We keep getting asked for a small wheeled base by universities and by firms that build patrol and inspection robots. They have their own lidar, camera and computer and don't want to build a vehicle. So I'd like us to do a four-wheel differential chassis: no steering, it turns by running its two sides at different speeds, down to a spin on the spot. It'll live on corridors, yards and paved paths. Think 500 a year, at a factory cost of about 1,100 euros.

It has to carry 10 kg and do at least 2.5 km/h, with about 8 km on a charge. It should climb a 10 degree ramp fully loaded and get up a 50 mm kerb. Keep it within 660 mm long, 560 wide and 220 high without payload, and 20 kg, so one person can lift it into a van. IP22 is enough: drips, and no fingers in the works. It runs on 24 V with 200 W of drive power in total. Customers fix their kit with the usual nuts for slot 8 of the 30 mm profile series, so those must fit anywhere along the mounting. They command it over CAN 2.0B or Ethernet and want 12 V at 10 A for their own gear. There must be an emergency stop that kills the drive but leaves their computer running.

We have the usual set-up for machine building: our own machining, welding, sheet metal, painting and assembly, some printing for prototypes, and outside suppliers for castings, mouldings, rubber, profiles, springs, gears, stampings and circuit boards.

**Design reasoning**

**What the floor asks of the drive**

I expect the robot to come out near 22 kg, so with payload I size for 32 kg, or 314 N. The ramp is mild: 314 × sin 10° = 55 N, which on a 100 mm wheel radius is 2.7 N·m a side. Spinning on the spot is the real load, because all four tyres scrub sideways. With the axles 360 mm apart, the track 448 mm and friction 0.7, the scrub moment is 0.7 × 314 × 0.18 = 40 N·m. That takes 88 N at each side's tyres, or 8.8 N·m. A grippy floor at 0.9 asks about 11 N·m. I therefore want 9 N·m continuous a side and a good peak above it.

The height limit of 220 mm rules out 250 mm tyres. I take 200 x 50 pneumatic tyres. There is no suspension, so the air is the only spring. On these tyres 2.5 km/h needs 66 rpm.

**Two motors that won't fit end to end**

200 W can be four motors of 50 W or two of 100 W. Four would give each wheel 4.5 N·m, and a wheel that alone has grip at a kerb gets no more than that. Two motors, each linked to both wheels of its side, can put all 9 N·m where the grip is. They also save two gearmotors and two drive channels, which the cost aim needs.

The gearmotor is a brushed 100 W unit with a 36:1 planetary head. 2900 / 36 = 80.6 rpm, which is 3.0 km/h. It gives 9 N·m rated and 18 peak. From the wall seat to the end of its encoder it takes 272 mm, so two on one axle line need 544 mm. Even at the full 560 mm width only 446 mm lies between the tyres. So the left motor drives the rear wheel and the right one the front wheel, and the two sides are the same layout turned half a turn. The battery and most of the electronics go between them.

A chain would carry the load, but it wants oil beside the electronics. I use a toothed belt, HTD 5M, 25 mm wide, on 36-tooth pulleys of 28.65 mm pitch radius. If the wheel away from the motor takes the whole peak, the belt pulls 18 / 0.02865 = 630 N; the high-torque grade is good for 700 N. The belt has 181 teeth, 5 mm longer than the path round the pulleys, and a smooth idler on its back takes up the slack. The belt turns about 19° there, so 700 N in that run pushes the idler with roughly 230 N. A jack screw in the tub's ledge drives the idler post down and stays there as its stop, so the setting doesn't rest on friction alone.

**Keeping wheel loads out of the gearhead**

Each wheel has its own 15 mm axle on two sealed 6002 bearings, 30 mm apart. The belt runs 25.5 mm inboard of the inner bearing, so 700 N there gives 700 × 55.5 / 30 = 1.3 kN on that bearing, against a static rating of 2.85 kN. Both seats are bored in one chucking of a turned aluminium housing, so they line up whatever the sheet metal does. The wall is only 1.52 mm steel, so a 3.04 mm doubler is welded behind it where the housing bolts on.

An Oldham coupling joins gearhead and axle. It takes 2 mm and 2° of error, at least twice what the slots, bores and bends can add up to, so the motor bracket needs no shims. It is rated 16 N·m and 32 peak.

The rims are split, so that the tyre and tube go on without levers. Both halves are the same die casting. Eight a robot makes 4,000 a year from one die. Milling that many ribbed rims from solid would hurt the cost aim.

**A tub with a lid that lifts off wired**

The body is a folded tub of 1.52 mm steel, 346 mm wide, with ledges turned in along the top. A frame of profiles with panels would need more joints and more sealing. Laser and brake need no tooling of their own at 500 a year, and steel welds easily to the cross members, grille and tail. The deck is 1.9 mm aluminium: its flat top, about 348 x 570 mm, weighs 1 kg where steel of that gauge would weigh 3.

Payloads bolt to two rails, 410 mm long and 294 mm apart. A standard 30 mm profile would lift the payload by another 14 mm, so I have a 16 mm high section extruded with the same slot: 8.2 mm mouth, 16.5 mm chamber. Its studs sit flush in the slot floor, so nuts slide past them from end to end. Steel spacers carry the rail load through the deck to the ledges, and soft foam seals round them.

The controls sit in a recess at the rear. The stop's head stands 18.5 mm high and travels 3.5 mm, so even pressed home it is above the 13.5 mm socket caps beside it and a palm can work it. The rear panel is welded to the deck, so the whole lid comes off with rails, payload and controls after five screws and one 18-way plug.

For fingers, the grilles have 3 mm holes and the wall vents are 6 mm wide. Deck and recess overhang the tail's edge so that water drips clear.

**Power, and what the stop leaves alive**

The battery is 24 V, 10 Ah, so 240 Wh. At an assumed rolling resistance of 3 %, 8 km costs 9.4 N × 8,000 m = 21 Wh at the tyres, perhaps 42 Wh from the battery. The rest is for turning, electronics and the customer's gear.

A main relay feeds the 12 V converter and the drive branch. The stop button drops only the drive relays and the driver's enable, so the customer's computer stays on. The 12 V supply serves the customer alone, so a short in the payload can't reset our controller. A precharge resistor spares the relay contacts. No two headers on the control board are alike, so each plug there fits only its own. Looms run in P-clips clear of the belts, and no cable crosses a turning joint.

**Building it**

The tub is welded and coated with its nuts and studs in place. The rear electrics, lamps and nose follow, then the four axle units go out through the walls and are screwed from outside. Wheels go on next, then pulleys, slack belts, belt guides and circlips, and then idlers and motors. The electronics tray and battery drop in from above. The deck is wired on the bench and goes on last. Belts and motors come out with the wheels on.

**Where it lands**

What must change below is not yet in the model that follows; the brakes, the mass and the open cost hold up its release.

- Size: met, against 660 x 560 x 220 mm. About 595 mm long over nose and Ethernet socket, 505 mm over the tyres, 200 mm high.
- Mass: missed. My tally is about 22 kg against 20, to be weighed. The tub and the sheets welded to it must become aluminium: the tub's 0.32 m² weighs 3.8 kg in 1.52 mm steel, 1.6 in 1.9 mm aluminium. Ledges, welds and the walls at the axles must then be worked out afresh, and so must the mass: the tub alone brings it to 19.8 kg, and the brakes and any bigger battery come on top.
- Payload 10 kg: met. Even if one rail spacer took all 100 N, 25 mm from the wall, a 60 mm length of the 1.52 mm ledge would see about 110 MPa, and DC01 yields above 140. In 1.9 mm aluminium it would see 110 × (1.52 / 1.9)² = 70 MPa, and 5052-H32 yields above 150.
- Speed: met, 3.0 km/h at rated motor speed.
- Range: to be tested. A customer who draws the full 120 W at 12 V empties the battery in under two hours. At 3.0 km/h that is under 6 km, so I ask the buyer whether the 8 km must hold at that draw: with a tenth lost in the converter it takes 120 / 0.9 × 2.7 + 42 = 402 Wh before turning and our own electronics. That is a pack at least two thirds bigger than today's 2.5 kg one, so some 1.7 kg heavier, and it needs more room than the battery has now.
- Ramp: met on torque, 2.7 N·m against 9 a side.
- Kerb: to be tested. The lowest point, the screw heads under the side grilles, is at 57 mm. Peak torque pulls 360 N at the tyres, more than the loaded weight, so grip decides.
- IP22: to be tested, with the drip test, the 12.5 mm ball and the jointed test finger.
- 24 V and 200 W: met, 2 × 100 W from a 24 V battery.
- Slot 8 nuts: met along the full 410 mm of each rail for nuts that turn in from above. Plain sliding nuts go in at the rail's end, after a rail cap is unscrewed from under the deck.
- CAN, Ethernet and 12 V at 10 A: provided; the converter is rated 10 A, with nothing to spare, so a long run at full current is to be tested. Blade fuses carry about 75 % of their rating for long, so a 10 A fuse would hold only 7.5 A; the outlet has one of 15 A (10 / 0.75 = 13.3). The deck plug's contacts are good for only 13 A, so the converter is one that limits its own current to 12 A, which the 1.5 mm² leads carry too.
- Emergency stop: met by the circuit, on the level.
- Cost: not costed. All parts and labour have to be priced against the 1,100 euros before release. Two motors instead of four, folded sheet and one rim casting serve it; brakes and aluminium will add to it.

The missing brake can hurt someone. The motors hold the robot while powered; with the drives cut, a resistor only slows it, so it creeps down a ramp and must not be parked on one. Each motor needs a spring-applied brake that grips when the drive is cut and holds the loaded ramp. That takes 2.7 / 36 = 0.075 N·m at the motor's shaft, and I want twice that, 0.15; how the brake fits and what releases it have to be worked out. Only 19 mm lie between the encoder and the axle opposite, and the motor needs 7 of them to slide out of its coupling, so the brake must be a flat one of under 12 mm or come with a shorter motor. A loaded spin on a grippy floor runs above rated torque, and the controller allows that for 10 s. The tyres stand 31 mm above the rails, so a payload wider than about 390 mm needs risers.

design.py (build123d, millimetres) builds the pieces and their assembly, and ends with product, the parts list, where each made piece names the folder of its shop programs. Its other words: bodies: what moves as one, the first standing still; joins: how the copies of a body hold; joints: a tree, each at 0 in the pose drawn; couples: gears, screws, belts and cables; rolls: how it runs on the floor; cables: drawn only; order: each copy with the way it comes from, and how far; show: about six seconds of the product at work; along: threaded on before the wire is fixed; carries: the load of its use; yearly: how many are made in a year; spec: the ratings, loads, sizes and flows of such a product; drives: what moves each axis; tools: tool points with their payload. Part 1 of 3:

FILE: design.py
"""Four-wheel differential robot chassis. The nose points to -y; +x is the robot's left."""

import math

from build123d import *


WHEELBASE, TRACK, TYRE_D = 360, 448, 200
AXLE_Y, AXLE_Z = WHEELBASE / 2, TYRE_D / 2
SHEET, DECK_T, PLATE = 1.52, 1.9, 3.04  # stock gauges
FREE = {2.5: 2.9, 3: 3.4, 4: 4.5, 5: 5.5, 6: 6.6}  # clearance holes
WIDE = 5.2  # for M4 screws that meet their nuts across bends or welds
CLINCH = {3: (4.2, 6.3, 1.5), 4: (5.4, 7.9, 2)}  # clinch nuts: shank, body, height

# Deck
DECK_Z = 153
DECK_UNDER = DECK_Z - DECK_T
DECK_X, EDGE_X, EDGE_SLOPE = 174, 186, 30
EDGE_Z = DECK_Z - (EDGE_X - DECK_X) * math.tan(math.radians(EDGE_SLOPE))
DECK_FRONT = [(69, -282), (79, -291), (138, -291), (DECK_X, -281)]
EDGE_Y = 276
SKIRT_Y, SKIRT_LEAN, SKIRT_R, SKIRT_ARC, SKIRT_FLAT = 98, 24, 370, 12, 4
SKIRT_OUTLINE = [(SKIRT_Y, 141), (87, 134), (66, 120), (78, 58.5), (63, 58.5), (41, 88)]  # y, z
SKIRT_WINDOW = [(51, 126.5), (37, 112)]
RAIL_X, RAIL_W, RAIL_H, RAIL_L, RAIL_MID = 147, 40, 16, 410, -2
RAIL_SLOT, RAIL_TEE, RAIL_LIP, RAIL_FLOOR, RAIL_WALL = 8.2, 16.5, 2.2, 3, 1.8  # slot 8 of the 30 mm profile series, for its hammer and sliding nuts
RAIL_PITCH = 110
RAIL_STUDS = [RAIL_MID + RAIL_PITCH * (k - 1.5) for k in range(4)]  # pressed in flush, so that slot nuts slide over them
CAP_L, CAP_FLAT, CAP_TOE, CAP_WALL, CAP_BOSS = 27, 2, 1.5, 2, 7
CAP_Y = RAIL_L / 2 + 0.3
CAP_SCREWS = [RAIL_MID + s * (CAP_Y + CAP_BOSS) for s in (-1, 1)]
DECK_SCREWS = [-243, 236]
NOSE_SCREW_Y, PANEL_SCREW_Y = -273, 236
OUTLET_Y, OUTLET_HOLES, OUTLET_PLUG = 207, 20, (10.2, 5.2)  # XT30 panel socket
GASKET_T, GASKET_FITTED, SEAL_W = 3, 2, 10  # soft EPDM sponge, 5 kPa, squeezed down to the spacers on which the deck bears
SPACER_D, RAIL_SPACER_D, RAIL_NUT_ROOM = 8, 14, 10

# Tub
TUB_X, FLOOR_Z, LEDGE_X = 173, 61, 135
TUB_TOP = DECK_UNDER - GASKET_FITTED
FLOOR_IN, WALL_IN = FLOOR_Z + SHEET, TUB_X - SHEET
GRILLE_FOOT_Z, LAP_FOOT_Z = 61.5, 58.5
HORN_Y, HORN_Z, LEDGE_Y = -270, 136, -254
VENT_Y, VENT_Z, VENT_SLOT, VENT_PITCH = 38, 100, (44, 6), 10  # too narrow for a finger, behind the side grilles
DRAINS, DRAIN_D = [(140, -250), (150, 268)], 6
MESH_D, MESH_PITCH, MESH_RISE = 3, 6, 5.2
SIDE_Y, SIDE_TOP, SIDE_FOOT_X = 64, (188.5, 130), 210
SIDE_SCREW_Y, SIDE_SCREW_Z, SIDE_SCREW_X = 54, 139, 158
CROSS_Y, CROSS_W, CROSS_H, CROSS_L = (-124, 34, 124), 24, 10, 244  # they end short of the belts
CROSS_TOP = FLOOR_IN + CROSS_H
DOUBLER, IDLER_PLATE, IDLER_PLATE_Z = (80, 70), (30, 78), 105
STUD_HOLE = 7  # lets the nose be set to the deck

# Nose, front grille and lamps
CREASE, NOSE_LEAN = (121, -283, 93), 12
NOSE_TOP_X, NOSE_TOP_Z, NOSE_BAND_X = 141, 135.5, 80
NOSE_TIP, NOSE_LEG_X, NOSE_ARCH = (173, -292.5, 64), 116.5, (102, 86)
NOSE_STUDS, NOSE_STUD_Z = (-95, -35, 35, 95), 114
GRILLE_FOOT_X, GRILLE_TOP, GRILLE_CORNER_Y, GRILLE_LAP = 154, (114, 130), -256, 19
GUARD_X, GUARD_Z = (136, 166), 143  # each corner rises behind its lamp, and keeps fingers from the belt
LAMP_Z, LAMP_T, LAMP_WALL, LAMP_DRAFT = 136.5, 12, 2, 0.5
LAMP_INNER_X, LAMP_BACK_Y = 81.5, -271.5
LAMP_OUTLINE = [(LAMP_INNER_X, -292), (138.5, -292), (168, -275), (168, LAMP_BACK_Y), (LAMP_INNER_X, LAMP_BACK_Y)]
LAMP_SCREWS, LAMP_BOSS = [(97, -269), (116, -269)], 7.4
LAMP_NOTCH, LAMP_NOTCH_X = (7, 4.5), 88.5  # for the leads
STRIP, STRIP_X = (62.5, 10, 2.2), 129

# Tail and rear panel
TAIL_TOP, TAIL_KNEE, TAIL_FOOT_Y = (286, 150), (299.5, 85), 285
TAIL_TAB = (88, 106)  # a tab of each wall sets the tail for welding
SHELF_Z, SHELF_Y, FACE_LEAN = 122, 262, 30
DECK_REAR, SILL_Y = 286.5, 293.5  # deck and shelf overhang the tail, and drip clear of it
RECESS_X = (91, 107, 123)  # at the foot of the face, the shelf's edge and the deck's edge
PANEL_FLANGE_X = 80
CONTROL_Z, CONTROL_X, CAPPED_X = 136.3, 69.5, 37.5
CHARGE_HOLES = (24.6, 18.6)
ETHERNET_X, ETHERNET_Z, ETHERNET_HOLES = 94.5, 103, (19, 24)  # D-size panel cut-out

# Wheel: z runs outward along the axle from the tyre's middle
TYRE_W, CROWN_R, SHOULDER_R, TYRE_WALL = 57, 60, 20, 4.5
TREAD_PITCHES, GROOVE_W, GROOVE_DEEP = 30, 1.3, 1.3
RIM_R, BEAD_R, RIM_HALF, RIM_WALL = 60, 47, 15.5, 3  # the bead seat is that of ETRTO 50-94
HEEL_R, BOSS_R, BOSS_H = 2.5, 22, 18
RIBS, RIB_T, WINDOW_R = 8, 2.2, (26, 41)
RIM_BOLT_R, RIM_PAD_H, HUB_SCREW_R, HUB_SCREWS = 34, 4, 15.5, 6
HUB_D, PILOT_D, SHIM_T = 37, 23, 1
END_WASHER, IDLER_WASHER = (18, 6.4, 3), (18, 6.4, 1.6)
VALVE_R = 37.5
VALVE_TURN = (95, 45, 45, 15)  # front left, rear left, rear right, front right

# Axle unit
SEAT_X = WALL_IN - PLATE
WHEEL_AT = TRACK / 2 - SEAT_X
BORE, BEARING_D, BEARING_W = 15, 32, 9  # 6002
BEARING_AT = (-6, 24)
HOUSING_D, HOUSING_LIP, LIP_D, SEAT_D = 42, 2, 27, 32.01
FLANGE_D, FLANGE_T, FLANGE_PCD = 68, 10, 55
HOUSING_END = BEARING_AT[1] + BEARING_W + HOUSING_LIP
CLIP_GROOVE, CLIP_AT = (33.7, 1.3), BEARING_AT[0] - 0.1  # DIN 472, 32; the bearings float, and are never pinched
SHOULDER_D, JOURNAL_D, SLIP_D = 18.5, 15.01, 14.98
AXLE_END, END_THREAD = 72.5, 16
SHORT_END, LONG_END = -45.5, -62
AXLE_GROOVE, AXLE_CLIP_AT = (14.3, 1.1), -43.2  # DIN 471, 15
KEY, KEY_L, PULLEY_KEY_L, KEY_DEEP, KEY_HUB, KEY_GRIP = 5, 16, 25, 3, 2.3, 0.02  # DIN 6885 A, tight (P9) in the axle
WHEEL_KEY_AT, PULLEY_KEY_AT, COUPLING_KEY_AT = 46, -26, -53
LEAD_IN = 0.5

# Belt drive, HTD 5M. The peak torque pulls with 630 N, the rated torque with half that
BELT_PITCH, BELT_W, BELT_TEETH, PULLEY_TEETH = 5, 25, 181, 36
BELT_BACK, BELT_LAND = 1.17, 0.57
PITCH_R = PULLEY_TEETH * BELT_PITCH / (2 * math.pi)
PULLEY_SPACER, PULLEY_FLANGE, PULLEY_FACE = (20, 15.1, 6), (63, 1.5), 27
PULLEY_L = PULLEY_FACE + PULLEY_FLANGE[1]
PULLEY_AT = BEARING_AT[0] - PULLEY_SPACER[2] - PULLEY_L  # bearing, spacer, pulley, guide and circlip lie in a row, which sets the belt's line
BELT_AT = PULLEY_AT + PULLEY_FACE / 2
IDLER_D, IDLER_W, IDLER_TRAVEL = 36, PULLEY_FACE, 12
IDLER_BORE, IDLER_BEARING_D, IDLER_BEARING_W = 12, 28, 8  # 6001
IDLER_SEAT_D, IDLER_LIP_D = 27.98, 24  # N7; lip and circlip hold the bearing, however light the fit comes out
IDLER_GROOVE, IDLER_CLIP_AT = (29.4, 1.3), IDLER_BEARING_W / 2 + 0.1  # DIN 472, 28
POST_D, POST_SHOULDER, POST_JOURNAL_D, POST_TIP, POST_THREAD = 18.5, (15.5, 2), 11.99, 3.1, 14
POST_GROOVE = (11.5, 1.1)  # DIN 471, 12
POST_L = -BELT_AT - IDLER_BEARING_W / 2
TENON_W, TENON_L, TENON_PLAY = 10, 2.5, 0.25  # it slides in the idler plate, and keeps the post from turning
JACK_X, JACK_L, JACK_NUT_D = 161.5, 16, 7.1  # an M5 screw in the ledge drives the post down until the lower run rings at 70 Hz, which is 250 N

# Gearmotor, coupling and bracket. The coupling takes 2 mm and 2 degrees; slots, bores and bends add up to 1 mm and half a degree
COUPLING_D, COUPLING_HUB, COUPLING_DISC, COUPLING_TENON = 40, 19, 12, (10, 4.8)
MOTOR_D, GEARHEAD_L, MOTOR_L, ENCODER_L = 60, 56, 98, 16
MOTOR_SHAFT, MOTOR_SHAFT_L, MOTOR_COLLAR, MOTOR_BOSS, MOTOR_PCD = 12, 26, (15, 9), 32, 44
MOTOR_AT = AXLE_CLIP_AT - 2 * COUPLING_HUB - COUPLING_DISC - MOTOR_COLLAR[1]  # one hub stops on the circlip, the other on the motor's collar
BRACKET_W, BRACKET_FOOT, BRACKET_STUD, BRACKET_SLOT, BRACKET_SLIDE = 72, 40, (28, 28), 5.3, 7
MOTOR_PAD, MOTOR_PAD_AT = (46, 134), (83, 204)  # it leads the motor's torque to a cross member and to the tub's end
MOTOR_PAD_TOP = FLOOR_IN + PLATE
GEAR_RATIO, MOTOR_RPM, RATED_NM, PEAK_NM = 36, 2900, 9, 18

# Battery and electrics
BATTERY, BATTERY_PLAY = (180, 130, 75), 1
PAD, PAD_T, PAD_FITTED = (140, 80), 8, 5.4
BATTERY_STOP = (16, 60, 22)
BATTERY_Y, BATTERY_Z = (CROSS_Y[0] + CROSS_Y[1]) / 2, FLOOR_IN + PAD_FITTED
STRAP_W, STRAP_SCREW_X = 40, 11
TRAY_X, TRAY_SCREW_X, TRAY_TOP = CROSS_L / 2, (63.5, 37), CROSS_TOP + DECK_T
CLIP_SCREW_X = 100
SMALL_CLIP, LARGE_CLIP = (10, 10, 1.2, 4.4, 13), (16, 12, 1.4, 5.3, 16)  # P-clips: bundle, width, band, hole, from bundle to hole
LOOM_X, LOOM_Y, LAMP_CLIP_Y = -112, (156, 214), -228
BOARD, BOARD_HOLES, BOARD_AT, STANDOFF_L = (80, 70, 1.6), (72, 62), (-78, 84), 10
BOARD_Z = CROSS_TOP + STANDOFF_L
JST = {"XH": (2.5, 4.9, 5.75, 7, 9.8), "PH": (2, 3.9, 4.5, 6, 8)}  # pitch, length beyond the pins, width, height, height with the plug
HEADERS = {  # series, place on the board, and the nets of the pins toward +x; no two are alike, so each plug fits only its own
    "power": ("XH", (34, 20), "VIN GND"),
    "receiver": ("XH", (-33, 20), "+5V GND RADIO"),
    "left encoder": ("XH", (-9, 28), "+5V GND LEFT_A LEFT_B"),
    "driver": ("XH", (21, -28), "PWM_LEFT PWM_RIGHT ENABLE GND BUS"),
    "panel": ("XH", (21, 28), "ENABLE ARM GND STOP_LOOP SWITCHED VIN"),
    "lamps": ("PH", (-25, -28), "+24V LAMPS"),
    "can": ("PH", (5, 28), "GND CANH CANL"),
    "right encoder": ("PH", (4, -28), "+5V GND RIGHT_A RIGHT_B"),
    "gateway": ("PH", (-24, 28), "+5V GND HOST_TX HOST_RX -"),
    "relay": ("PH", (31, 0), "BYPASS_COIL STOP_LOOP MOTOR_COIL STOP_LOOP GND SWITCHED")}
DRIVER_AT, DRIVER_HOLES = (2, 92), (50, 68)
FUSES_AT, FUSE_HOLES = (80, 66), 68
RELAYS_AT, RELAY_TAB = [(49, 97), (78, 97), (107, 97)], 21
PRECHARGE, PRECHARGE_AT, PRECHARGE_TAB = (48, 10, 10), (48, 44.5), -12.5
CONVERTER_AT, CONVERTER_HOLES = (9, 248), 88
HOLDER, HOLDERS_AT, HOLDER_TAB = (14, 32, 26), [(-67, 234), (-51, 234)], 25
RESISTOR, RESISTOR_AT, RESISTOR_HOLES, RESISTOR_FOOT = (13.9, 27, 13.9), (-89, 248), (19.8, 18.3), 1.9
DECK_SOCKET, DECK_PLUG, DECK_SOCKET_AT, DECK_SOCKET_TAB = (24, 40, 12), (20, 38, 10), (-59, 204), 27
DECK_CLIP_STUD = (26, 205)
RECEIVER, RECEIVER_AT = (40, 22, 12), (98, 205)
AERIAL, AERIAL_AT, COAX_HOLE, COAX_X = (12, 12, 4), (135.5, 212.5), 2.5, 133  # on the deck under a plastic rail cap, where it also seals its lead's hole
GATEWAY, GATEWAY_AT = (40, 26, 18), (252, 105)  # y and z on the right wall, under the ledge

UP = (Align.CENTER, Align.CENTER, Align.MIN)
DOWN = (Align.CENTER, Align.CENTER, Align.MAX)
SIDES = (1, -1)


def tan(degrees):
    return math.tan(math.radians(degrees))


def polar(r, degrees, centre=(0, 0)):
    return centre[0] + r * math.cos(math.radians(degrees)), centre[1] + r * math.sin(math.radians(degrees))


def flipped(corners):
    return [(-c[0], *c[1:]) for c in corners]


def both(corners):
    """A symmetric outline from its +x half."""
    return [*corners, *flipped(corners)[::-1]]


def through(a, b, c, outward):
    """The plane through three points, with a level x axis."""
    normal = (Vector(b) - Vector(a)).cross(Vector(c) - Vector(a)).normalized()
    normal *= math.copysign(1, normal.dot(Vector(outward)))
    return Plane(a, x_dir=Vector(0, 0, 1).cross(normal), z_dir=normal)


def on(plane, x=None, y=None, z=None):
    """The point of a plane that has the two given coordinates."""
    point = [x, y, z]
    k = point.index(None)
    point[k] = 0
    point[k] = (plane.origin - Vector(point)).dot(plane.z_dir) / tuple(plane.z_dir)[k]
    return tuple(point)


def spot(plane, x, z):
    """A place on an upright or leaning panel, z pointing out of it."""
    return plane.shift_origin(on(plane, x=x, z=z)).location


def toward(a, b, distance):
    return tuple(Vector(a[:3]) + (Vector(b[:3]) - Vector(a[:3])).normalized() * distance)


def folded(t, outward, *panels):
    """Sheet t thick behind flat panels. A fourth number rounds a corner; an edge shared with an earlier panel is a bend of inside radius t."""
    rims = [[Vector(c[:3]) for c in panel] for panel in panels]
    winds = [sum((a.cross(b) for a, b in zip(rim, rim[1:] + rim[:1])), Vector()).normalized() for rim in rims]
    normals = [winds[0] * math.copysign(1, winds[0].dot(Vector(outward)))]
    flats, solids = [list(rim) for rim in rims], []

    def inward(k, i):
        return winds[k].cross(rims[k][i] - rims[k][i - 1]).normalized()

    def set_back(k, i, distance):
        for end, beyond in ((i - 1, i - 2), (i, (i + 1) % len(rims[k]))):
            way = rims[k][beyond] - rims[k][end]
            flats[k][end] = rims[k][end] + way * (distance / way.dot(inward(k, i)))
        return flats[k][i - 1], flats[k][i]

    for child, rim in enumerate(rims[1:], 1):
        parent, i, j = next((k, i, j) for k in range(child) for i in range(len(rims[k])) for j in range(len(rim))
                            if all(min((p - rim[j]).length, (p - rim[j - 1]).length) < 1e-6 for p in (rims[k][i], rims[k][i - 1])))
        normal, back, onward = normals[parent], inward(parent, i), inward(child, j)
        along = normal.cross(back)
        normals.append(along.cross(onward))
        angle, convex = (-back).get_angle(onward), onward.dot(normal) < 0
        distance = (2 * t if convex else t) * tan(angle / 2)
        spans = [sorted((p - rim[j]).dot(along) for p in set_back(*edge, distance)) for edge in ((parent, i), (child, j))]
        start = rim[j] + back * distance
        a, b = start + along * max(s[0] for s in spans), start + along * min(s[1] for s in spans)
        axis = Axis(start + normal * (-2 * t if convex else t), normal.cross(normals[child]))
        solids.append(Solid.revolve(Face(Wire.make_polygon([a, b, b - normal * t, a - normal * t])), angle, axis))
    for panel, flat, normal in zip(panels, flats, normals):
        face = Face(Wire.make_polygon(flat))
        for corner, point in zip(panel, flat):
            if len(corner) > 3:
                face = face.fillet_2d(corner[3], [face.vertices().sort_by_distance(point)[0]])
        solids.append(Solid.extrude(face, -normal * t))
    return solids[0].fuse(*solids[1:]).clean()


def mesh(plane, low, high):
    """Staggered hole centres on a plane, between two level rows that are given by their ends."""
    (a, b), (c, d) = ([plane.to_local_coords(Vector(p)) for p in row] for row in (low, high))
    holes = []
    for row in range(int((c.Y - a.Y) / MESH_RISE) + 1):
        share = row * MESH_RISE / (c.Y - a.Y)
        left, right = sorted((a.X + (c.X - a.X) * share, b.X + (d.X - b.X) * share))
        holes += [(u, a.Y + row * MESH_RISE) for k in range(-40, 40) if left <= (u := (k + row % 2 / 2) * MESH_PITCH) <= right]
    return holes


# The leaning faces of the body, each with z pointing out
NOSE = through((0, *CREASE[1:]), CREASE, (0, CREASE[1] - tan(NOSE_LEAN), CREASE[2] + 1), (0, -1, 0))
NOSE_CHIN = through((0, *CREASE[1:]), CREASE, NOSE_TIP, (0, -1, 0))
GRILLE = NOSE.offset(-SHEET)
GRILLE_FOLD = [on(GRILLE, x=GRILLE_FOOT_X, z=GRILLE_FOOT_Z), on(GRILLE, x=GRILLE_TOP[0], z=GRILLE_TOP[1])]
CORNER = through(*GRILLE_FOLD, (TUB_X + SHEET, GRILLE_CORNER_Y, LAP_FOOT_Z), (1, -1, 0))
TAIL = through((0, *TAIL_TOP), (1, *TAIL_TOP), (0, *TAIL_KNEE), (0, 1, 0))
UNDERCUT = through((0, *TAIL_KNEE), (1, *TAIL_KNEE), (0, TAIL_FOOT_Y, FLOOR_Z), (0, 1, 0))
FACE = through((0, SHELF_Y, SHELF_Z), (1, SHELF_Y, SHELF_Z), (0, SHELF_Y - tan(FACE_LEAN), SHELF_Z + 1), (0, 1, 0))
CHEEK = through((RECESS_X[0], SHELF_Y, SHELF_Z), on(TAIL, x=RECESS_X[1], z=SHELF_Z), (RECESS_X[2], *TAIL_TOP), (-1, 0, 0))
TAIL_IN = TAIL.offset(-SHEET)
FACE_TOP_Y = on(FACE, x=0, z=DECK_UNDER)[1]


def sill(plane, gap):
    """The left half of the line on a plane that runs gap under the shelf, the cheek and the deck."""
    low, high = (on(plane, x=TUB_X, z=z - gap) for z in (SHELF_Z - SHEET, DECK_UNDER))
    return [*[on(CHEEK.offset(-SHEET - gap), y=y, z=z) for _, y, z in (low, high)], high]


def belt_runs(drop):
    """Slope and length of the two upper runs, when the idler's centre lies drop under the height at which it would just touch."""
    reach = PITCH_R + BELT_BACK + IDLER_D / 2
    rise = reach - drop
    return math.asin(reach / math.hypot(AXLE_Y, rise)) - math.atan2(rise, AXLE_Y), math.sqrt(AXLE_Y**2 + rise**2 - reach**2)


def idler_drop():
    """How far the idler presses the belt down to take up its length."""
    low, high = 0, 40
    for _ in range(40):
        slope, run = belt_runs(drop := (low + high) / 2)
        length = WHEELBASE + 2 * run + 2 * PITCH_R * (math.pi + slope) + 2 * slope * (IDLER_D / 2 + BELT_BACK)
        low, high = (drop, high) if length < BELT_TEETH * BELT_PITCH else (low, drop)
    return drop


IDLER_RISE = PITCH_R + BELT_BACK + IDLER_D / 2 - idler_drop()
BRACKET_STUDS = [(s * (SEAT_X + MOTOR_AT + BRACKET_STUD[0]), s * AXLE_Y + k * BRACKET_STUD[1]) for s in SIDES for k in SIDES]
CONVERTER_STUDS = [(CONVERTER_AT[0] + s * CONVERTER_HOLES / 2, CONVERTER_AT[1]) for s in SIDES]
HOLDER_STUDS = [(x, y + HOLDER_TAB) for x, y in HOLDERS_AT]
LOOM_STUDS = [(LOOM_X + LARGE_CLIP[4], y) for y in LOOM_Y]
FLOOR_STUDS = CONVERTER_STUDS + HOLDER_STUDS + LOOM_STUDS
LAMP_CLIP_STUD = (-CLIP_SCREW_X - 2 * SMALL_CLIP[4], LAMP_CLIP_Y)
RESISTOR_SCREWS = [(RESISTOR_AT[0] + s * RESISTOR_HOLES[0] / 2, RESISTOR_AT[1] + s * RESISTOR_HOLES[1] / 2) for s in SIDES]
LEDGE_NUTS, RAIL_FIXINGS, CAP_FIXINGS = ([(s * RAIL_X, y) for s in SIDES for y in row] for row in (DECK_SCREWS, RAIL_STUDS, CAP_SCREWS))
SIDE_HOLES = [(s, k * SIDE_SCREW_Y) for s in SIDES for k in SIDES]
ETHERNET_CORNERS = [(-s * ETHERNET_HOLES[0] / 2, s * ETHERNET_HOLES[1] / 2) for s in SIDES]


# ---------------------------------------------------------------- body


def make_tub():
    grille, corner, undercut = GRILLE.offset(-SHEET - 0.05), CORNER.offset(-SHEET - 0.4), UNDERCUT.offset(-SHEET)
    front_y = on(grille, x=0, z=FLOOR_Z)[1]
    foot, heel = (TUB_X, on(corner, x=TUB_X, z=FLOOR_IN)[1] + 1, FLOOR_Z), on(undercut, x=TUB_X, z=FLOOR_Z)
    top_rear, top_front = on(TAIL_IN, x=TUB_X, z=TUB_TOP), (TUB_X, HORN_Y, TUB_TOP)
    floor = both([(on(corner, y=front_y, z=FLOOR_IN)[0] - 1, front_y, FLOOR_Z), foot, heel])
    low, high = (Vector(on(TAIL, x=TUB_X, z=z)) for z in TAIL_TAB)
    tab = [tuple(p) for p in (low - TAIL.z_dir * SHEET, low, high, high - TAIL.z_dir * SHEET)]
    wall = [foot, heel, on(undercut, x=TUB_X, z=TAIL_KNEE[1] - 1), on(TAIL_IN, x=TUB_X, z=TAIL_KNEE[1] + 1), *tab, top_rear, top_front,
            (TUB_X, HORN_Y, HORN_Z, 1), (TUB_X, on(corner, x=TUB_X, z=HORN_Z)[1] + 1, HORN_Z, 1)]
    ledge = [top_front, top_rear, (LEDGE_X, top_rear[1], TUB_TOP, 3), (LEDGE_X, LEDGE_Y, TUB_TOP, 3), (LEDGE_X + 10, HORN_Y, TUB_TOP, 3)]
    with BuildPart() as tub:
        add(folded(SHEET, (0, 0, -1), floor, wall, flipped(wall), ledge, flipped(ledge)))
        with BuildSketch(Plane.YZ) as walls:
            with Locations((-AXLE_Y, AXLE_Z), (AXLE_Y, AXLE_Z)):
                Circle(HOUSING_D / 2 + 0.3)
                with PolarLocations(FLANGE_PCD / 2, 4, 45):
                    Circle(FREE[6] / 2)
            with Locations((0, AXLE_Z + IDLER_RISE)):
                SlotCenterToCenter(IDLER_TRAVEL, FREE[6], rotation=90)
            with Locations((-VENT_Y, VENT_Z), (VENT_Y, VENT_Z)), GridLocations(VENT_PITCH, 0, 4, 1):
                SlotOverall(*VENT_SLOT, rotation=90)
            with Locations((-SIDE_SCREW_Y, SIDE_SCREW_Z), (SIDE_SCREW_Y, SIDE_SCREW_Z)):
                Circle(CLINCH[4][0] / 2)
        extrude(amount=TUB_X + 1, both=True, mode=Mode.SUBTRACT)
        with BuildSketch(Plane.XY.offset(FLOOR_Z)):
            with Locations(*BRACKET_STUDS, *FLOOR_STUDS):
                Circle(5 / 2)
            with Locations(LAMP_CLIP_STUD):
                Circle(4 / 2)
            with Locations(*RESISTOR_SCREWS):
                Circle(CLINCH[3][0] / 2)
            with Locations(*both(DRAINS)):
                Circle(DRAIN_D / 2)
            with Locations(*[(s * SIDE_SCREW_X, y) for s, y in SIDE_HOLES]):
                Circle(CLINCH[4][0] / 2)
        extrude(amount=SHEET, mode=Mode.SUBTRACT)
        with BuildSketch(Plane.XY.offset(TUB_TOP)):
            with Locations(*LEDGE_NUTS):
                Circle(CLINCH[4][0] / 2)
            with Locations(*CAP_FIXINGS):
                Circle(4)  # room for the heads of the cap screws
            with Locations(*RAIL_FIXINGS):
                Circle(RAIL_NUT_ROOM / 2)
            with GridLocations(2 * JACK_X, 0, 2, 1):
                Circle(JACK_NUT_D / 2)
        extrude(amount=-SHEET, mode=Mode.SUBTRACT)
    return tub.part


def make_front_grille():
    lap_x, rim_z = TUB_X + SHEET, LAMP_Z - 2
    shelf_edge = on(GRILLE, x=GRILLE_TOP[0] - 8, z=LAMP_Z)
    corner_edge = [on(CORNER, x=lap_x, z=rim_z), on(CORNER, x=lap_x, z=LAP_FOOT_Z)]
    face = both([*GRILLE_FOLD, on(GRILLE, x=shelf_edge[0], z=GRILLE_TOP[1]), shelf_edge])
    guard = [on(CORNER, x=GUARD_X[0], z=rim_z), *[(*on(CORNER, x=x, z=GUARD_Z), 2) for x in GUARD_X], on(CORNER, x=GUARD_X[1], z=rim_z)]
    corner = [*GRILLE_FOLD, on(CORNER, x=GRILLE_TOP[0] + 5, z=GRILLE_TOP[1]), on(CORNER, x=GRILLE_TOP[0] + 6, z=rim_z), *guard, *corner_edge]
    lap = [*corner_edge, *[(x, y + GRILLE_LAP, z, 1) for x, y, z in corner_edge[::-1]]]
    shelf = both([shelf_edge, (shelf_edge[0], shelf_edge[1] + 7, LAMP_Z), (LEDGE_X - 5, LEDGE_Y - 9, LAMP_Z), (LEDGE_X - 5, LEDGE_Y - 4, LAMP_Z, 1)])
    with BuildPart() as grille:
        add(folded(SHEET, GRILLE.z_dir, face, corner, flipped(corner), lap, flipped(lap), shelf))
        with BuildSketch(GRILLE):
            with Locations(*mesh(GRILLE, *[[on(GRILLE, x=s * NOSE_LEG_X, z=z) for s in SIDES] for z in (FLOOR_IN + 3, NOSE_ARCH[1] + 2)])):
                Circle(MESH_D / 2)
            with Locations(*[GRILLE.to_local_coords(Vector(on(GRILLE, x=x, z=NOSE_STUD_Z))) for x in NOSE_STUDS]):
                Circle(STUD_HOLE / 2)
        extrude(amount=-SHEET, mode=Mode.SUBTRACT)
        rows = [[on(CORNER, x=lap_x - 5, z=z), on(CORNER, y=on(GRILLE, x=0, z=z)[1] + 6, z=z)] for z in (FLOOR_IN + 3, GRILLE_TOP[1] - 1)]
        with BuildSketch(CORNER):
            with Locations(*mesh(CORNER, *rows)):
                Circle(MESH_D / 2)
        holes = extrude(amount=-SHEET, mode=Mode.SUBTRACT)
        mirror(holes, Plane.YZ, mode=Mode.SUBTRACT)
        with BuildSketch(Plane.XY.offset(LAMP_Z)):
            with Locations(*both(LAMP_SCREWS)):
                Circle(CLINCH[3][0] / 2)
        extrude(amount=-SHEET, mode=Mode.SUBTRACT)
    return grille.part


def make_nose():
    seam, tip = 0.4, 0.6  # each leg is welded to its cheek from behind and dressed; the seam is drawn open
    top = on(NOSE, x=NOSE_TOP_X, z=NOSE_TOP_Z)
    chin_end, cheek_end = (CREASE[0] - 2, *CREASE[1:]), toward(CREASE, top, 2)
    band_foot, band_top = on(NOSE, x=NOSE_BAND_X, z=NOSE_TOP_Z), (NOSE_BAND_X, DECK_FRONT[0][1] + 1, DECK_UNDER)
    relief = [on(NOSE, x=NOSE_BAND_X + dx, z=NOSE_TOP_Z - dz) for dx, dz in ((SHEET, 0), (SHEET, 2.5), (0, 2.5))]
    face = both([chin_end, on(NOSE, x=chin_end[0], z=cheek_end[2]), cheek_end, top, *relief, band_foot])
    chin = both([chin_end, on(NOSE_CHIN, x=chin_end[0], z=CREASE[2] - 1), on(NOSE_CHIN, x=CREASE[0] + 1.5 - 2 * seam, z=CREASE[2] - 1),
                 (NOSE_TIP[0] - 2 * seam, *NOSE_TIP[1:], tip), (NOSE_LEG_X, *NOSE_TIP[1:], 2), (*on(NOSE_CHIN, x=NOSE_ARCH[0], z=NOSE_ARCH[1]), 3)])
    side = through(CREASE, top, NOSE_TIP, (0, -1, 0))
    cheek = [cheek_end, top, on(side, x=NOSE_TOP_X + 3, z=NOSE_TOP_Z), (*on(side, x=NOSE_TIP[0], z=NOSE_TIP[2] + seam), tip), on(side, x=CREASE[0] + 2, z=CREASE[2] - 0.6)]
    flange = both([band_top, (NOSE_BAND_X, NOSE_SCREW_Y + 9, DECK_UNDER, 2)])
    with BuildPart() as nose:
        add(folded(SHEET, NOSE.z_dir, face, chin, cheek, flipped(cheek), both([band_foot, band_top]), flange))
        with Locations((0, NOSE_SCREW_Y, DECK_UNDER)):
            Hole(CLINCH[4][0] / 2, SHEET)
    return nose.part


def make_tail_plate():
    knee, (corner, *rim) = (TUB_X, *TAIL_KNEE), sill(TAIL, GASKET_FITTED)
    low, high = TAIL_TAB[0] - 0.3, TAIL_TAB[1] + 0.3
    notch = [on(TAIL, x=x, z=z) for x, z in ((TUB_X, low), (WALL_IN - 0.2, low), (WALL_IN - 0.2, high), (TUB_X, high))]
    with BuildPart() as tail:
        add(folded(SHEET, TAIL.z_dir, both([knee, *notch, *rim[::-1], (*corner, 1)]), both([knee, (TUB_X, TAIL_FOOT_Y, FLOOR_Z, 1)])))
        with Locations(spot(TAIL, ETHERNET_X, ETHERNET_Z)):
            Hole(24 / 2, SHEET)
            with Locations(*ETHERNET_CORNERS):
                Hole(3.2 / 2, SHEET)
    return tail.part


def make_rear_panel():
    """It is welded to the deck all along its rim, so that no water gets behind it, and lifts off with the deck."""
    corner, outer = (RECESS_X[0], SHELF_Y, SHELF_Z), on(CHEEK, y=SILL_Y, z=SHELF_Z)
    face_end, cheek_end = (corner[0] - 2.5, *corner[1:]), toward(corner, outer, 2.5)
    seam_top = on(CHEEK, y=FACE_TOP_Y, z=DECK_UNDER)
    seam_foot = toward(corner, seam_top, 3.5)  # seams and bend reliefs are welded shut from behind; they are drawn open
    flange_end = (PANEL_FLANGE_X, FACE_TOP_Y, DECK_UNDER)
    shelf = both([face_end, cheek_end, outer])
    face = both([face_end, (seam_foot[0] - 0.3, *seam_foot[1:]), (seam_top[0] - 0.3, *seam_top[1:]),
                 *[on(FACE, x=PANEL_FLANGE_X + dx, z=DECK_UNDER - dz) for dx, dz in ((SHEET, 0), (SHEET, 3), (0, 3))], flange_end])
    cheek = [cheek_end, outer, on(CHEEK, y=DECK_REAR, z=DECK_UNDER), *[on(CHEEK, y=p[1] + 0.3, z=p[2]) for p in (seam_top, seam_foot)]]
    flange = both([flange_end, (PANEL_FLANGE_X, PANEL_SCREW_Y - 8, DECK_UNDER, 2)])
    with BuildPart() as panel:
        add(folded(SHEET, (0, 0, 1), shelf, face, cheek, flipped(cheek), flange))
        for x, d in ((CONTROL_X, 19.2), (CAPPED_X, 12.2), (0, 16.2), (-CAPPED_X, 12.2), (-CONTROL_X, 18.5)):
            with Locations(spot(FACE, x, CONTROL_Z)):
                Hole(d / 2, SHEET)
        with Locations(spot(FACE, -CONTROL_X, CONTROL_Z)), GridLocations(*CHARGE_HOLES, 2, 2):
            Hole(3.2 / 2, SHEET)
        with Locations((0, PANEL_SCREW_Y, DECK_UNDER)):
            Hole(CLINCH[4][0] / 2, SHEET)
    return panel.part


def make_side_grille():
    foot_z = FLOOR_Z - SHEET
    section = [(SIDE_SCREW_X - 9, foot_z), (SIDE_FOOT_X, foot_z), SIDE_TOP, (TUB_X + SHEET, SIDE_TOP[1]), (TUB_X + SHEET, SIDE_SCREW_Z + 7)]
    panels = [[(a[0], -SIDE_Y, a[1]), (a[0], SIDE_Y, a[1]), (b[0], SIDE_Y, b[1]), (b[0], -SIDE_Y, b[1])] for a, b in zip(section, section[1:])]
    face = through((SIDE_FOOT_X, 0, foot_z), *panels[1][2:], (1, 0, 0))
    with BuildPart() as grille:
        add(folded(SHEET, (0, 0, -1), *panels))
        with BuildSketch(face):
            for low, high in (((SIDE_Y - 4, foot_z + 8), (SKIRT_OUTLINE[-1][0] + 3, SKIRT_OUTLINE[-1][1] + 1)), ((SKIRT_WINDOW[1][0] + 3, SKIRT_WINDOW[1][1] - 4), (SKIRT_WINDOW[0][0] + 3, SIDE_TOP[1] - 6))):
                with Locations(*mesh(face, *[[on(face, y=s * y, z=z) for s in SIDES] for y, z in (low, high)])):
                    Circle(MESH_D / 2)
        extrude(amount=-SHEET, mode=Mode.SUBTRACT)
        with Locations(*[Plane.XY.shift_origin((SIDE_SCREW_X, s * SIDE_SCREW_Y, 0)).offset(FLOOR_Z) for s in SIDES],
                       *[Plane((TUB_X + SHEET, s * SIDE_SCREW_Y, SIDE_SCREW_Z), z_dir=(1, 0, 0)) for s in SIDES]):
            Hole(WIDE / 2, SHEET)
    return grille.part


def make_deck():
    rear = (DECK_X, DECK_REAR, DECK_Z)
    notch = [(RECESS_X[2], *rear[1:]), (on(CHEEK, y=FACE_TOP_Y, z=DECK_UNDER)[0], FACE_TOP_Y, DECK_Z, 2)]
    top = both([*[(x, y, DECK_Z) for x, y in DECK_FRONT], rear, *notch])
    edge = [(*DECK_FRONT[-1], DECK_Z), rear, (EDGE_X, EDGE_Y, EDGE_Z), (EDGE_X, -EDGE_Y, EDGE_Z)]
    # the side trim turns down from the sloping edge and bows on a large radius
    knuckle = polar(-2 * DECK_T, 90 - EDGE_SLOPE, (EDGE_X, EDGE_Z))
    straight = polar(SKIRT_FLAT, SKIRT_LEAN - 90, knuckle)
    bow, foot = polar(2 * DECK_T - SKIRT_R, SKIRT_LEAN, straight), SKIRT_LEAN - SKIRT_ARC
    lean = SKIRT_LEAN - SKIRT_ARC / 2
    middle = polar(SKIRT_R - 1, lean, bow)
    across = Plane((middle[0], 0, middle[1]), x_dir=(0, 1, 0), z_dir=(math.cos(math.radians(lean)), 0, math.sin(math.radians(lean))))
    laid = lambda corners: both([(y, (z - middle[1]) / math.cos(math.radians(lean))) for y, z in corners])
    with BuildPart() as trim:
        with BuildSketch(Plane.XZ):
            with BuildLine():
                ends = []
                for depth in (0, DECK_T):
                    bend = CenterArc(knuckle, 2 * DECK_T - depth, SKIRT_LEAN, 90 - EDGE_SLOPE - SKIRT_LEAN)
                    arc = CenterArc(bow, SKIRT_R - depth, foot, SKIRT_ARC)
                    Line(bend @ 0, arc @ 1)
                    ends.append((bend @ 1, (PolarLine(arc @ 0, 15, foot - 90)) @ 1))
                for a, b in zip(*ends):
                    Line(a, b)
            make_face()
        extrude(amount=SKIRT_Y, both=True)
        with BuildSketch(across) as outline:
            Polygon(*laid([(SKIRT_Y + 1, DECK_Z), (SKIRT_Y + 1, SKIRT_OUTLINE[0][1] + 0.6), *SKIRT_OUTLINE[1:]])[::-1], align=None)
            fillet(outline.vertices().group_by(Axis.Y)[0], 3.5)
            Polygon(*laid(SKIRT_WINDOW)[::-1], align=None, mode=Mode.SUBTRACT)
        extrude(amount=20, both=True, mode=Mode.INTERSECT)
    with BuildPart() as deck:
        add(folded(DECK_T, (0, 0, 1), top, edge, flipped(edge)))
        add([trim.part, trim.part.mirror(Plane.YZ)])
        with BuildSketch(Plane.XY.offset(DECK_Z)):
            with Locations(*LEDGE_NUTS, (0, NOSE_SCREW_Y), (0, PANEL_SCREW_Y)):
                Circle(WIDE / 2)
            with Locations(*RAIL_FIXINGS):
                Circle(FREE[4] / 2)
            with Locations(*CAP_FIXINGS):
                Circle(3.2 / 2)
            with Locations((COAX_X, AERIAL_AT[1])):
                Circle(COAX_HOLE / 2)
            with Locations((0, OUTLET_Y)):
                RectangleRounded(*[size + 1 for size in OUTLET_PLUG], 1)
                with GridLocations(OUTLET_HOLES, 0, 2, 1):
                    Circle(3.2 / 2)
        extrude(amount=-DECK_T, mode=Mode.SUBTRACT)
    return deck.part


def rail_section():
    with BuildSketch() as section:
        RectangleRounded(RAIL_W, RAIL_H, 1.2, align=(Align.CENTER, Align.MIN))
        with Locations((0, RAIL_FLOOR)):
            RectangleRounded(RAIL_TEE, RAIL_H - RAIL_FLOOR - RAIL_LIP, 0.4, align=(Align.CENTER, Align.MIN), mode=Mode.SUBTRACT)
        with Locations((0, RAIL_H)):
            Rectangle(RAIL_SLOT, 2 * RAIL_LIP + 1, mode=Mode.SUBTRACT)
        with Locations((0, RAIL_H / 2)), GridLocations((RAIL_W + RAIL_TEE) / 2, 0, 2, 1):
            RectangleRounded((RAIL_W - RAIL_TEE) / 2 - 2 * RAIL_WALL, RAIL_H - 2 * RAIL_WALL, 1, mode=Mode.SUBTRACT)
        fillet([v for v in section.vertices() if abs(v.X) < RAIL_SLOT / 2 + 0.1], 0.5)
    return section.sketch


def make_rail():
    with BuildPart() as rail:
        extrude(Plane.XZ * rail_section(), amount=RAIL_L / 2, both=True)
        with Locations(*[(0, y - RAIL_MID, RAIL_FLOOR) for y in RAIL_STUDS]):
            Hole(4 / 2, RAIL_FLOOR)
    return rail.part


def make_rail_cap():
    """A hollow wedge; its back is at y = 0 and its toe toward +y."""
    slope = (RAIL_H - CAP_TOE) / (CAP_L - CAP_FLAT)
    roof = Plane((0, CAP_FLAT, RAIL_H), z_dir=(0, slope, 1))
    with BuildPart() as hollow:
        with BuildSketch(), Locations((0, CAP_WALL)):
            RectangleRounded(RAIL_W - 2 * CAP_WALL, CAP_L - 2 * CAP_WALL - 2.5, 1, align=(Align.CENTER, Align.MIN))
        extrude(amount=RAIL_H - CAP_WALL, taper=1)
        split(bisect_by=roof.offset(-CAP_WALL), keep=Keep.BOTTOM)
        fillet(hollow.edges().filter_by(lambda e: abs(roof.to_local_coords(e.center()).Z + CAP_WALL) < 0.01 and e.center().Z > 1), 0.6)
        with Locations((0, CAP_BOSS, 0)):
            Cone(2.8, 3.05, RAIL_H, align=UP, mode=Mode.SUBTRACT)
    with BuildPart() as cap:
        with BuildSketch():
            RectangleRounded(RAIL_W, CAP_L, 0.8, align=(Align.CENTER, Align.MIN))
        extrude(amount=RAIL_H, taper=1)
        split(bisect_by=roof, keep=Keep.BOTTOM)
        with BuildSketch():  # the toe is notched for the deck screw
            Polygon(*both([(8, CAP_L - 2.5), (12, CAP_L + 1)]), align=None)
        extrude(amount=RAIL_H / 2, taper=-1, mode=Mode.SUBTRACT)
        add(hollow.part, mode=Mode.SUBTRACT)
        with Locations((0, CAP_BOSS, 0)):
            Cone(1.2, 1.1, 10.6, align=UP, mode=Mode.SUBTRACT)
    return cap.part


def lamp_plan():
    with BuildSketch() as plan:
        Polygon(*LAMP_OUTLINE, align=None)
        fillet(plan.vertices().sort_by_distance(LAMP_OUTLINE[1])[0], 12)
        fillet([plan.vertices().sort_by_distance(corner)[0] for corner in (LAMP_OUTLINE[0], *LAMP_OUTLINE[2:])], 1)
    return plan.sketch


def lamp_hollows():
    """The light chamber, the leads' notch and the screw holes"""
    with BuildPart() as hollows:
        with BuildSketch() as chamber:
            offset(lamp_plan(), -LAMP_WALL)
            split(bisect_by=Plane.YZ.offset(LAMP_OUTLINE[2][0] - 1.5 * LAMP_WALL), keep=Keep.BOTTOM)
            fillet(chamber.vertices().group_by(Axis.X)[-1], 0.35)
            fillet(chamber.vertices().group_by(Axis.X)[0], 0.8)
        extrude(amount=LAMP_T, taper=LAMP_DRAFT)
        with BuildSketch(), Locations((LAMP_NOTCH_X, LAMP_BACK_Y - LAMP_WALL / 2)):
            Rectangle(LAMP_NOTCH[0], 2 * LAMP_WALL)
        extrude(amount=LAMP_NOTCH[1], taper=3)
        with Locations(*LAMP_SCREWS):
            Cone(FREE[3] / 2 + LAMP_T * tan(LAMP_DRAFT), FREE[3] / 2, LAMP_T, align=UP)
    return hollows.part


def make_lamp_lens():
    """A thin opal wall round a chamber; the strip sits on its back wall and shines forward."""
    with BuildPart() as lens:
        with BuildSketch() as sole:
            add(lamp_plan())
            with Locations(*LAMP_SCREWS):
                Circle(LAMP_BOSS / 2)
            fillet([v for x, _ in LAMP_SCREWS for v in sole.vertices().sort_by_distance((x, LAMP_BACK_Y))[:2]], 0.8)
        extrude(amount=LAMP_T, taper=LAMP_DRAFT)
        add(lamp_hollows(), mode=Mode.SUBTRACT)
    return lens.part


# ---------------------------------------------------------------- wheel

SHOULDER_Z = TYRE_W / 2 - SHOULDER_R
CROWN_ANGLE = math.degrees(math.asin(SHOULDER_Z / (CROWN_R - SHOULDER_R)))
SHOULDER = polar(CROWN_R - SHOULDER_R, CROWN_ANGLE, (TYRE_D / 2 - CROWN_R, 0))


def tyre_section(depth, bead_r, bead_z):
    """The tyre's section, depth under its skin, closed across the beads."""
    r = SHOULDER_R - depth
    end = 180 - math.degrees(math.asin(max(min(RIM_HALF + 1 - depth - SHOULDER_Z, r) / r, 0.3)))
    with BuildSketch(Plane.XZ) as section:
        with BuildLine():
            CenterArc((TYRE_D / 2 - CROWN_R, 0), CROWN_R - depth, 0, CROWN_ANGLE)
            wall = CenterArc(SHOULDER, r, CROWN_ANGLE, end - CROWN_ANGLE)
            Polyline(wall @ 1, ((wall @ 1).X - 0.3, bead_z), (bead_r + 1.2, bead_z), (bead_r, bead_z - 1.2), (bead_r, 0))
            mirror(about=Plane.XZ)
        make_face()
    return section.sketch


def tread(round_it, across):
    """Point and normal on the tread, so many mm round the tyre and across it from the centre line."""
    crown = CROWN_R * math.radians(CROWN_ANGLE)
    angle = math.degrees(across / CROWN_R) if across < crown else CROWN_ANGLE + math.degrees((across - crown) / SHOULDER_R)
    r, z = polar(CROWN_R, angle, (TYRE_D / 2 - CROWN_R, 0)) if across < crown else polar(SHOULDER_R, angle, SHOULDER)
    turn, (nr, nz) = math.degrees(round_it / (TYRE_D / 2)), polar(1, angle)
    return Vector(*polar(r, turn), z), Vector(*polar(nr, turn), nz)


def make_tyre():
    with BuildPart() as grooves:  # one pitch of one side: a shoulder groove with its hook, a slant and a dash
        with BuildSketch(Plane.XZ):
            with BuildLine():
                inner, outer = (CenterArc(SHOULDER, SHOULDER_R + d, 14, 82) for d in (-GROOVE_DEEP, 1))
                Line(inner @ 0, outer @ 0)
                Line(inner @ 1, outer @ 1)
            make_face()
        extrude(amount=GROOVE_W / 2, both=True)
        for start, end in (((-0.3, 14), (3, 9.8)), ((2.2, 10.2), (7.5, 8.6)), ((3.2, 9.9), (18.5, 18.5)), ((3.5, 2.6), (18.5, 2.6))):
            (a, first), (b, second) = tread(*start), tread(*end)
            with Locations(Plane((a + b) / 2, x_dir=b - a, z_dir=(b - a).cross(first + second).cross(b - a)).offset(0.3 - GROOVE_DEEP)):
                Box((b - a).length, GROOVE_W, 4, align=UP)
    pitch = 360 / TREAD_PITCHES
    with BuildPart() as sector:
        revolve(tyre_section(0, BEAD_R - 0.3, RIM_HALF - RIM_WALL).rotate(Axis.Z, -0.7), Axis.Z, pitch)
        revolve(tyre_section(TYRE_WALL, BEAD_R - 2, 7.5).rotate(Axis.Z, -pitch), Axis.Z, 3 * pitch, mode=Mode.SUBTRACT)
        add([*grooves.solids(), *grooves.part.mirror(Plane.XY).solids()], mode=Mode.SUBTRACT)
    skin = sector.faces() - sector.faces().sort_by(SortBy.AREA).filter_by(GeomType.PLANE)[-2:]
    return Solid(Shell([face.rotate(Axis.Z, k * pitch) for k in range(TREAD_PITCHES) for face in skin]))


def make_inner_tube():
    with BuildPart() as tube:
        revolve(tyre_section(TYRE_WALL, BEAD_R, 7.5), Axis.Z)
        with Locations(Plane((VALVE_R, 0, 0), z_dir=(1, 0, 0))):
            Cylinder(3, BEAD_R - VALVE_R + 1, align=UP)
        with Locations(Plane((VALVE_R, 0, 0), z_dir=(-tan(10), 0, 1))):  # bent Schrader valve and its cap
            Sphere(3.6)
            Cylinder(3, 12, align=UP)
            with Locations((0, 0, 11)):
                Cylinder(4.5, 13, align=UP)
        fillet(tube.edges().filter_by(GeomType.CIRCLE).filter_by(lambda e: abs(e.radius - 4.5) < 0.01), 1.2)
        revolve(tyre_section(TYRE_WALL + 1.2, BEAD_R + 1.2, 6.3), Axis.Z, mode=Mode.SUBTRACT)
    return tube.part


def valve_notch():
    with BuildPart() as notch:
        with Locations(Plane((WINDOW_R[1] - 2, 0, 0), z_dir=(1, 0, 0))):
            Cylinder(4.2, BEAD_R - WINDOW_R[1] + 4, align=UP)
    return notch.part

def rim_casting():
    """Half of the split rim as it leaves the die; the joint face is z = 0."""
    lip, well, flat, cup = RIM_HALF - RIM_WALL, BEAD_R - RIM_WALL + 0.5, BEAD_R + HEEL_R, BOSS_R - RIM_WALL
    with BuildPart() as rib:
        with BuildSketch(Plane.YZ.offset(BOSS_R - 1)) as blade:
            root, web = RIB_T / 2 + 0.7, RIM_WALL - 0.05
            Polygon(*both([(root + 1, 1), (root + 1, web), (root, web), (RIB_T / 2, BOSS_H)]), align=None)
            fillet(blade.vertices().filter_by(lambda v: math.isclose(abs(v.X), root)), 0.8)
        extrude(amount=flat - BOSS_R)
        with BuildSketch(Plane.XZ):
            with BuildLine():
                dish = ThreePointArc((BOSS_R - 2, BOSS_H - 0.5), (RIM_BOLT_R, RIM_HALF - 2.8), (flat, RIM_HALF - 1.2))
                Polyline(dish @ 1, (flat, BOSS_H + 1), (BOSS_R - 2, BOSS_H + 1), dish @ 0)
            make_face()
        extrude(amount=5, both=True, mode=Mode.SUBTRACT)
        with Locations((well + 1, 0, 1)):
            Cone(2.9, 2.3, RIM_HALF - 1.3, align=UP)  # ejector pad
        add(ring(2 * RIM_R, 2 * BEAD_R - 2, lip + 0.5), mode=Mode.SUBTRACT)
    with BuildPart() as rim:
        with BuildSketch(Plane.XZ) as section:
            corners = [(cup + 0.8, 0), (BEAD_R - 0.4, 0), (BEAD_R, lip), (RIM_R, lip), (RIM_R - 0.2, RIM_HALF), (well, RIM_HALF), (well - 0.9, RIM_WALL),
                       (BOSS_R + 0.8, RIM_WALL), (BOSS_R, BOSS_H), (PILOT_D / 2 - 0.7, BOSS_H), (PILOT_D / 2 - 0.5, BOSS_H - RIM_WALL), (cup, BOSS_H - RIM_WALL)]
            Polygon(*corners, align=None)
            for k, r in ((2, HEEL_R), (4, 1.5), (5, flat - well), (6, 1.2), (7, 1.2), (8, 1), (11, 0.8)):
                fillet(section.vertices().sort_by_distance(corners[k])[0], r)
        revolve(axis=Axis.Z)
        with PolarLocations(0, RIBS, 180 / RIBS):
            add(rib.part)
        with Locations((0, 0, 1)), PolarLocations(RIM_BOLT_R, RIBS // 2, 360 / RIBS):
            Cone(6.5, 6.2, RIM_PAD_H - 1, align=UP)
        with BuildSketch(Plane.XY.offset(-1)) as window:
            Polygon(*[(x, s * (x * tan(180 / RIBS) - 3.6)) for x, s in ((WINDOW_R[0], -1), (BEAD_R, -1), (BEAD_R, 1), (WINDOW_R[0], 1))], align=None)
            Circle(WINDOW_R[1], mode=Mode.INTERSECT)
            fillet(window.vertices().filter_by(lambda v: abs(v.Y) > 1), 2.5)
        opening = extrude(amount=RIM_WALL + 2, taper=-5, mode=Mode.PRIVATE)
        with PolarLocations(0, RIBS // 2):
            add(opening, mode=Mode.SUBTRACT)
        add(valve_notch(), mode=Mode.SUBTRACT)
    return rim.part


RIM_BOLTS = [polar(RIM_BOLT_R, (k + 0.5) * 720 / RIBS) for k in range(RIBS // 2)]
HUB_HOLES = [polar(HUB_SCREW_R, (k + 0.5) * 360 / HUB_SCREWS) for k in range(HUB_SCREWS)]


def make_rim_half():
    with BuildPart() as rim:
        add(rim_casting())
        Hole(PILOT_D / 2)
        with Locations(*RIM_BOLTS):
            Hole(FREE[5] / 2)
        with Locations(*HUB_HOLES):
            Hole(FREE[3] / 2)
    return rim.part


def turned(corners):
    """A solid of revolution from its (radius, z) corners."""
    with BuildPart() as body:
        with BuildSketch(Plane.XZ):
            Polygon(*corners, align=None)
        revolve(axis=Axis.Z)
    return body.part


def keyway(bore, width, depth):
    """Section of a bore with its keyway toward +x."""
    with BuildSketch() as section:
        Circle(bore / 2)
        Rectangle(bore / 2 + depth, width, align=(Align.MIN, Align.CENTER))
    return section.sketch


HUB_FACE = BOSS_H - RIM_WALL
HUB_FOOT = BEARING_AT[1] + BEARING_W + SHIM_T - WHEEL_AT
HUB_THREAD = 8.5


def hub_outline():
    pilot, body, back = PILOT_D / 2 - 0.02, HUB_D / 2, 0.3 - HUB_FACE
    return [(pilot - 0.5, BOSS_H), (pilot, BOSS_H - 0.5), (pilot, HUB_FACE), (body - 0.5, HUB_FACE), (body, HUB_FACE - 0.5),
            (body, back + 0.5), (body - 0.5, back), (pilot, back), (pilot, HUB_FOOT + 0.5), (pilot - 0.5, HUB_FOOT)]


def make_wheel_hub():
    with BuildPart() as hub:
        add(turned([*hub_outline(), (BORE / 2 + 0.5, HUB_FOOT), (BORE / 2, HUB_FOOT + 0.5), (BORE / 2, BOSS_H)]))
        extrude(keyway(BORE, KEY, KEY_HUB), amount=2 * BOSS_H, both=True, mode=Mode.SUBTRACT)
        with Locations(*[(x, y, HUB_FACE) for x, y in HUB_HOLES]):
            add(tapped(3, 0.5, HUB_THREAD), mode=Mode.SUBTRACT)
    return hub.part


# ---------------------------------------------------------------- drive and frame inside


def tapped(d, pitch, depth):
    """A blind tapped hole down from z = 0, drilled three pitches deeper."""
    r, floor = (d - pitch) / 2, -depth - 3 * pitch
    return turned([(0, 0), (d / 2, 0), (d / 2, -depth), (r, -depth), (r, floor), (0, floor - r * tan(20))])


def axle_outline(inner_end):
    slip, journal, shoulder = SLIP_D / 2, JOURNAL_D / 2, SHOULDER_D / 2
    inner, outer = BEARING_AT
    return [(slip - 0.8, AXLE_END), (slip, AXLE_END - 0.8), (slip, outer + BEARING_W), (journal, outer + BEARING_W), (journal, outer), (shoulder - 0.3, outer), (shoulder, outer - 0.3),
            (shoulder, inner + BEARING_W + 0.3), (shoulder - 0.3, inner + BEARING_W), (journal, inner + BEARING_W), (journal, inner), (slip, inner), (slip, inner_end + 0.8), (slip - 0.8, inner_end)]


def axle(inner_end, keys):
    with BuildPart() as shaft:
        add(turned([(0, AXLE_END), *axle_outline(inner_end), (0, inner_end)]))
        add(ring(BORE, *AXLE_GROOVE, AXLE_CLIP_AT), mode=Mode.SUBTRACT)
        with BuildSketch(Plane.YZ.offset(BORE / 2 - KEY_DEEP)):
            for z, length in keys:
                with Locations((0, z)):
                    SlotOverall(length, KEY - KEY_GRIP, rotation=90)
        extrude(amount=KEY, mode=Mode.SUBTRACT)
        with Locations((0, 0, AXLE_END)):
            add(tapped(6, 1, END_THREAD), mode=Mode.SUBTRACT)
    return shaft.part


SHORT_KEYS = ((WHEEL_KEY_AT, KEY_L), (PULLEY_KEY_AT, PULLEY_KEY_L))
LONG_KEYS = (*SHORT_KEYS, (COUPLING_KEY_AT, KEY_L))


def make_short_axle():
    return axle(SHORT_END, SHORT_KEYS)


def make_long_axle():
    return axle(LONG_END, LONG_KEYS)


FLANGE_HOLES = [polar(FLANGE_PCD / 2, 45 + 90 * k) for k in range(4)]


def housing_outline():
    barrel, flange = HOUSING_D / 2, FLANGE_D / 2
    return [(barrel - 1, HOUSING_END), (barrel, HOUSING_END - 1), (barrel, 0), (flange - 0.5, 0), (flange, -0.5), (flange, 0.5 - FLANGE_T), (flange - 0.5, -FLANGE_T)]


def make_bearing_housing():
    seat, lip = SEAT_D / 2, HOUSING_END - HOUSING_LIP
    with BuildPart() as housing:
        add(turned([*housing_outline(), (seat + 0.5, -FLANGE_T), (seat, 0.5 - FLANGE_T), (seat, lip), (LIP_D / 2, lip), (LIP_D / 2, HOUSING_END)]))
        with Locations((0, 0, CLIP_AT)):
            Cylinder(CLIP_GROOVE[0] / 2, CLIP_GROOVE[1], align=DOWN, mode=Mode.SUBTRACT)
        with Locations(*FLANGE_HOLES):
            Hole(6 / 2)
    return housing.part


def make_doubler():
    with BuildPart() as doubler:
        with BuildSketch():
            RectangleRounded(*DOUBLER, 8)
            Circle(HOUSING_D / 2 + 0.15, mode=Mode.SUBTRACT)
            with Locations(*FLANGE_HOLES):
                Circle(FREE[6] / 2, mode=Mode.SUBTRACT)
        extrude(amount=PLATE)
    return doubler.part


def make_idler_plate():
    with BuildPart() as plate:
        with BuildSketch():
            RectangleRounded(*IDLER_PLATE, 4)
            with Locations((0, AXLE_Z + IDLER_RISE - IDLER_PLATE_Z)):
                RectangleRounded(TENON_W + TENON_PLAY, POST_D + IDLER_TRAVEL, 1, mode=Mode.SUBTRACT)
        extrude(amount=PLATE)
    return plate.part


def make_belt_guide():
    """The pulley's second flange, which goes on after the belt."""
    with BuildPart() as guide:
        with BuildSketch():
            Circle(PULLEY_FLANGE[0] / 2)
            Circle(BORE / 2 + 0.1, mode=Mode.SUBTRACT)
        extrude(amount=SHEET)
    return guide.part


MEMBER_HOLES = both([(x, 0) for x in (STRAP_SCREW_X, *TRAY_SCREW_X, CLIP_SCREW_X)])


def make_cross_member():
    x, y = CROSS_L / 2, CROSS_W / 2
    legs = [both([(x, s * y, CROSS_H), (x, s * y, 0)]) for s in SIDES]
    with BuildPart() as member:
        add(folded(SHEET, (0, 0, 1), both([(x, -y, CROSS_H), (x, y, CROSS_H)]), *legs))
        with Locations(*MEMBER_HOLES):
            Hole(CLINCH[4][0] / 2)
    return member.part


POST_END = POST_L + IDLER_BEARING_W + POST_TIP


def post_outline():
    r, shoulder, journal, step = POST_D / 2, POST_SHOULDER[0] / 2, POST_JOURNAL_D / 2, POST_L - POST_SHOULDER[1]
    return [(journal - 0.5, POST_END), (journal, POST_END - 0.5), (journal, POST_L), (shoulder - 0.3, POST_L), (shoulder, POST_L - 0.3),
            (shoulder, step), (r - 0.3, step), (r, step - 0.3), (r, 0.5 - TENON_L), (r - 0.5, -TENON_L)]


def make_idler_post():
    with BuildPart() as post:
        add(turned([(0, POST_END), *post_outline(), (0, -TENON_L)]))
        add(ring(POST_D, *POST_GROOVE, POST_L + IDLER_BEARING_W), mode=Mode.SUBTRACT)
        with GridLocations(2 * TENON_W, 0, 2, 1):
            Box(TENON_W, POST_D, TENON_L, align=DOWN, mode=Mode.SUBTRACT)
        with Locations(Pos(0, 0, -TENON_L) * Rot(180, 0, 0)):
            add(tapped(6, 1, POST_THREAD), mode=Mode.SUBTRACT)
    return post.part


def roller_outline():
    r, z = IDLER_D / 2, IDLER_W / 2
    return [(r - 0.5, z), (r, z - 0.5), (r, 0.5 - z), (r - 0.5, -z)]


def make_idler_roller():
    seat, z, floor = IDLER_SEAT_D / 2, IDLER_W / 2, -IDLER_BEARING_W / 2
    with BuildPart() as roller:
        add(turned([*roller_outline(), (IDLER_LIP_D / 2, -z), (IDLER_LIP_D / 2, floor), (seat, floor), (seat, z - 0.5), (seat + 0.5, z)]))
        with Locations((0, 0, IDLER_CLIP_AT)):
            Cylinder(IDLER_GROOVE[0] / 2, IDLER_GROOVE[1], align=UP, mode=Mode.SUBTRACT)
    return roller.part


MOTOR_HOLES = [polar(MOTOR_PCD / 2, 45 + 90 * k) for k in range(4)]
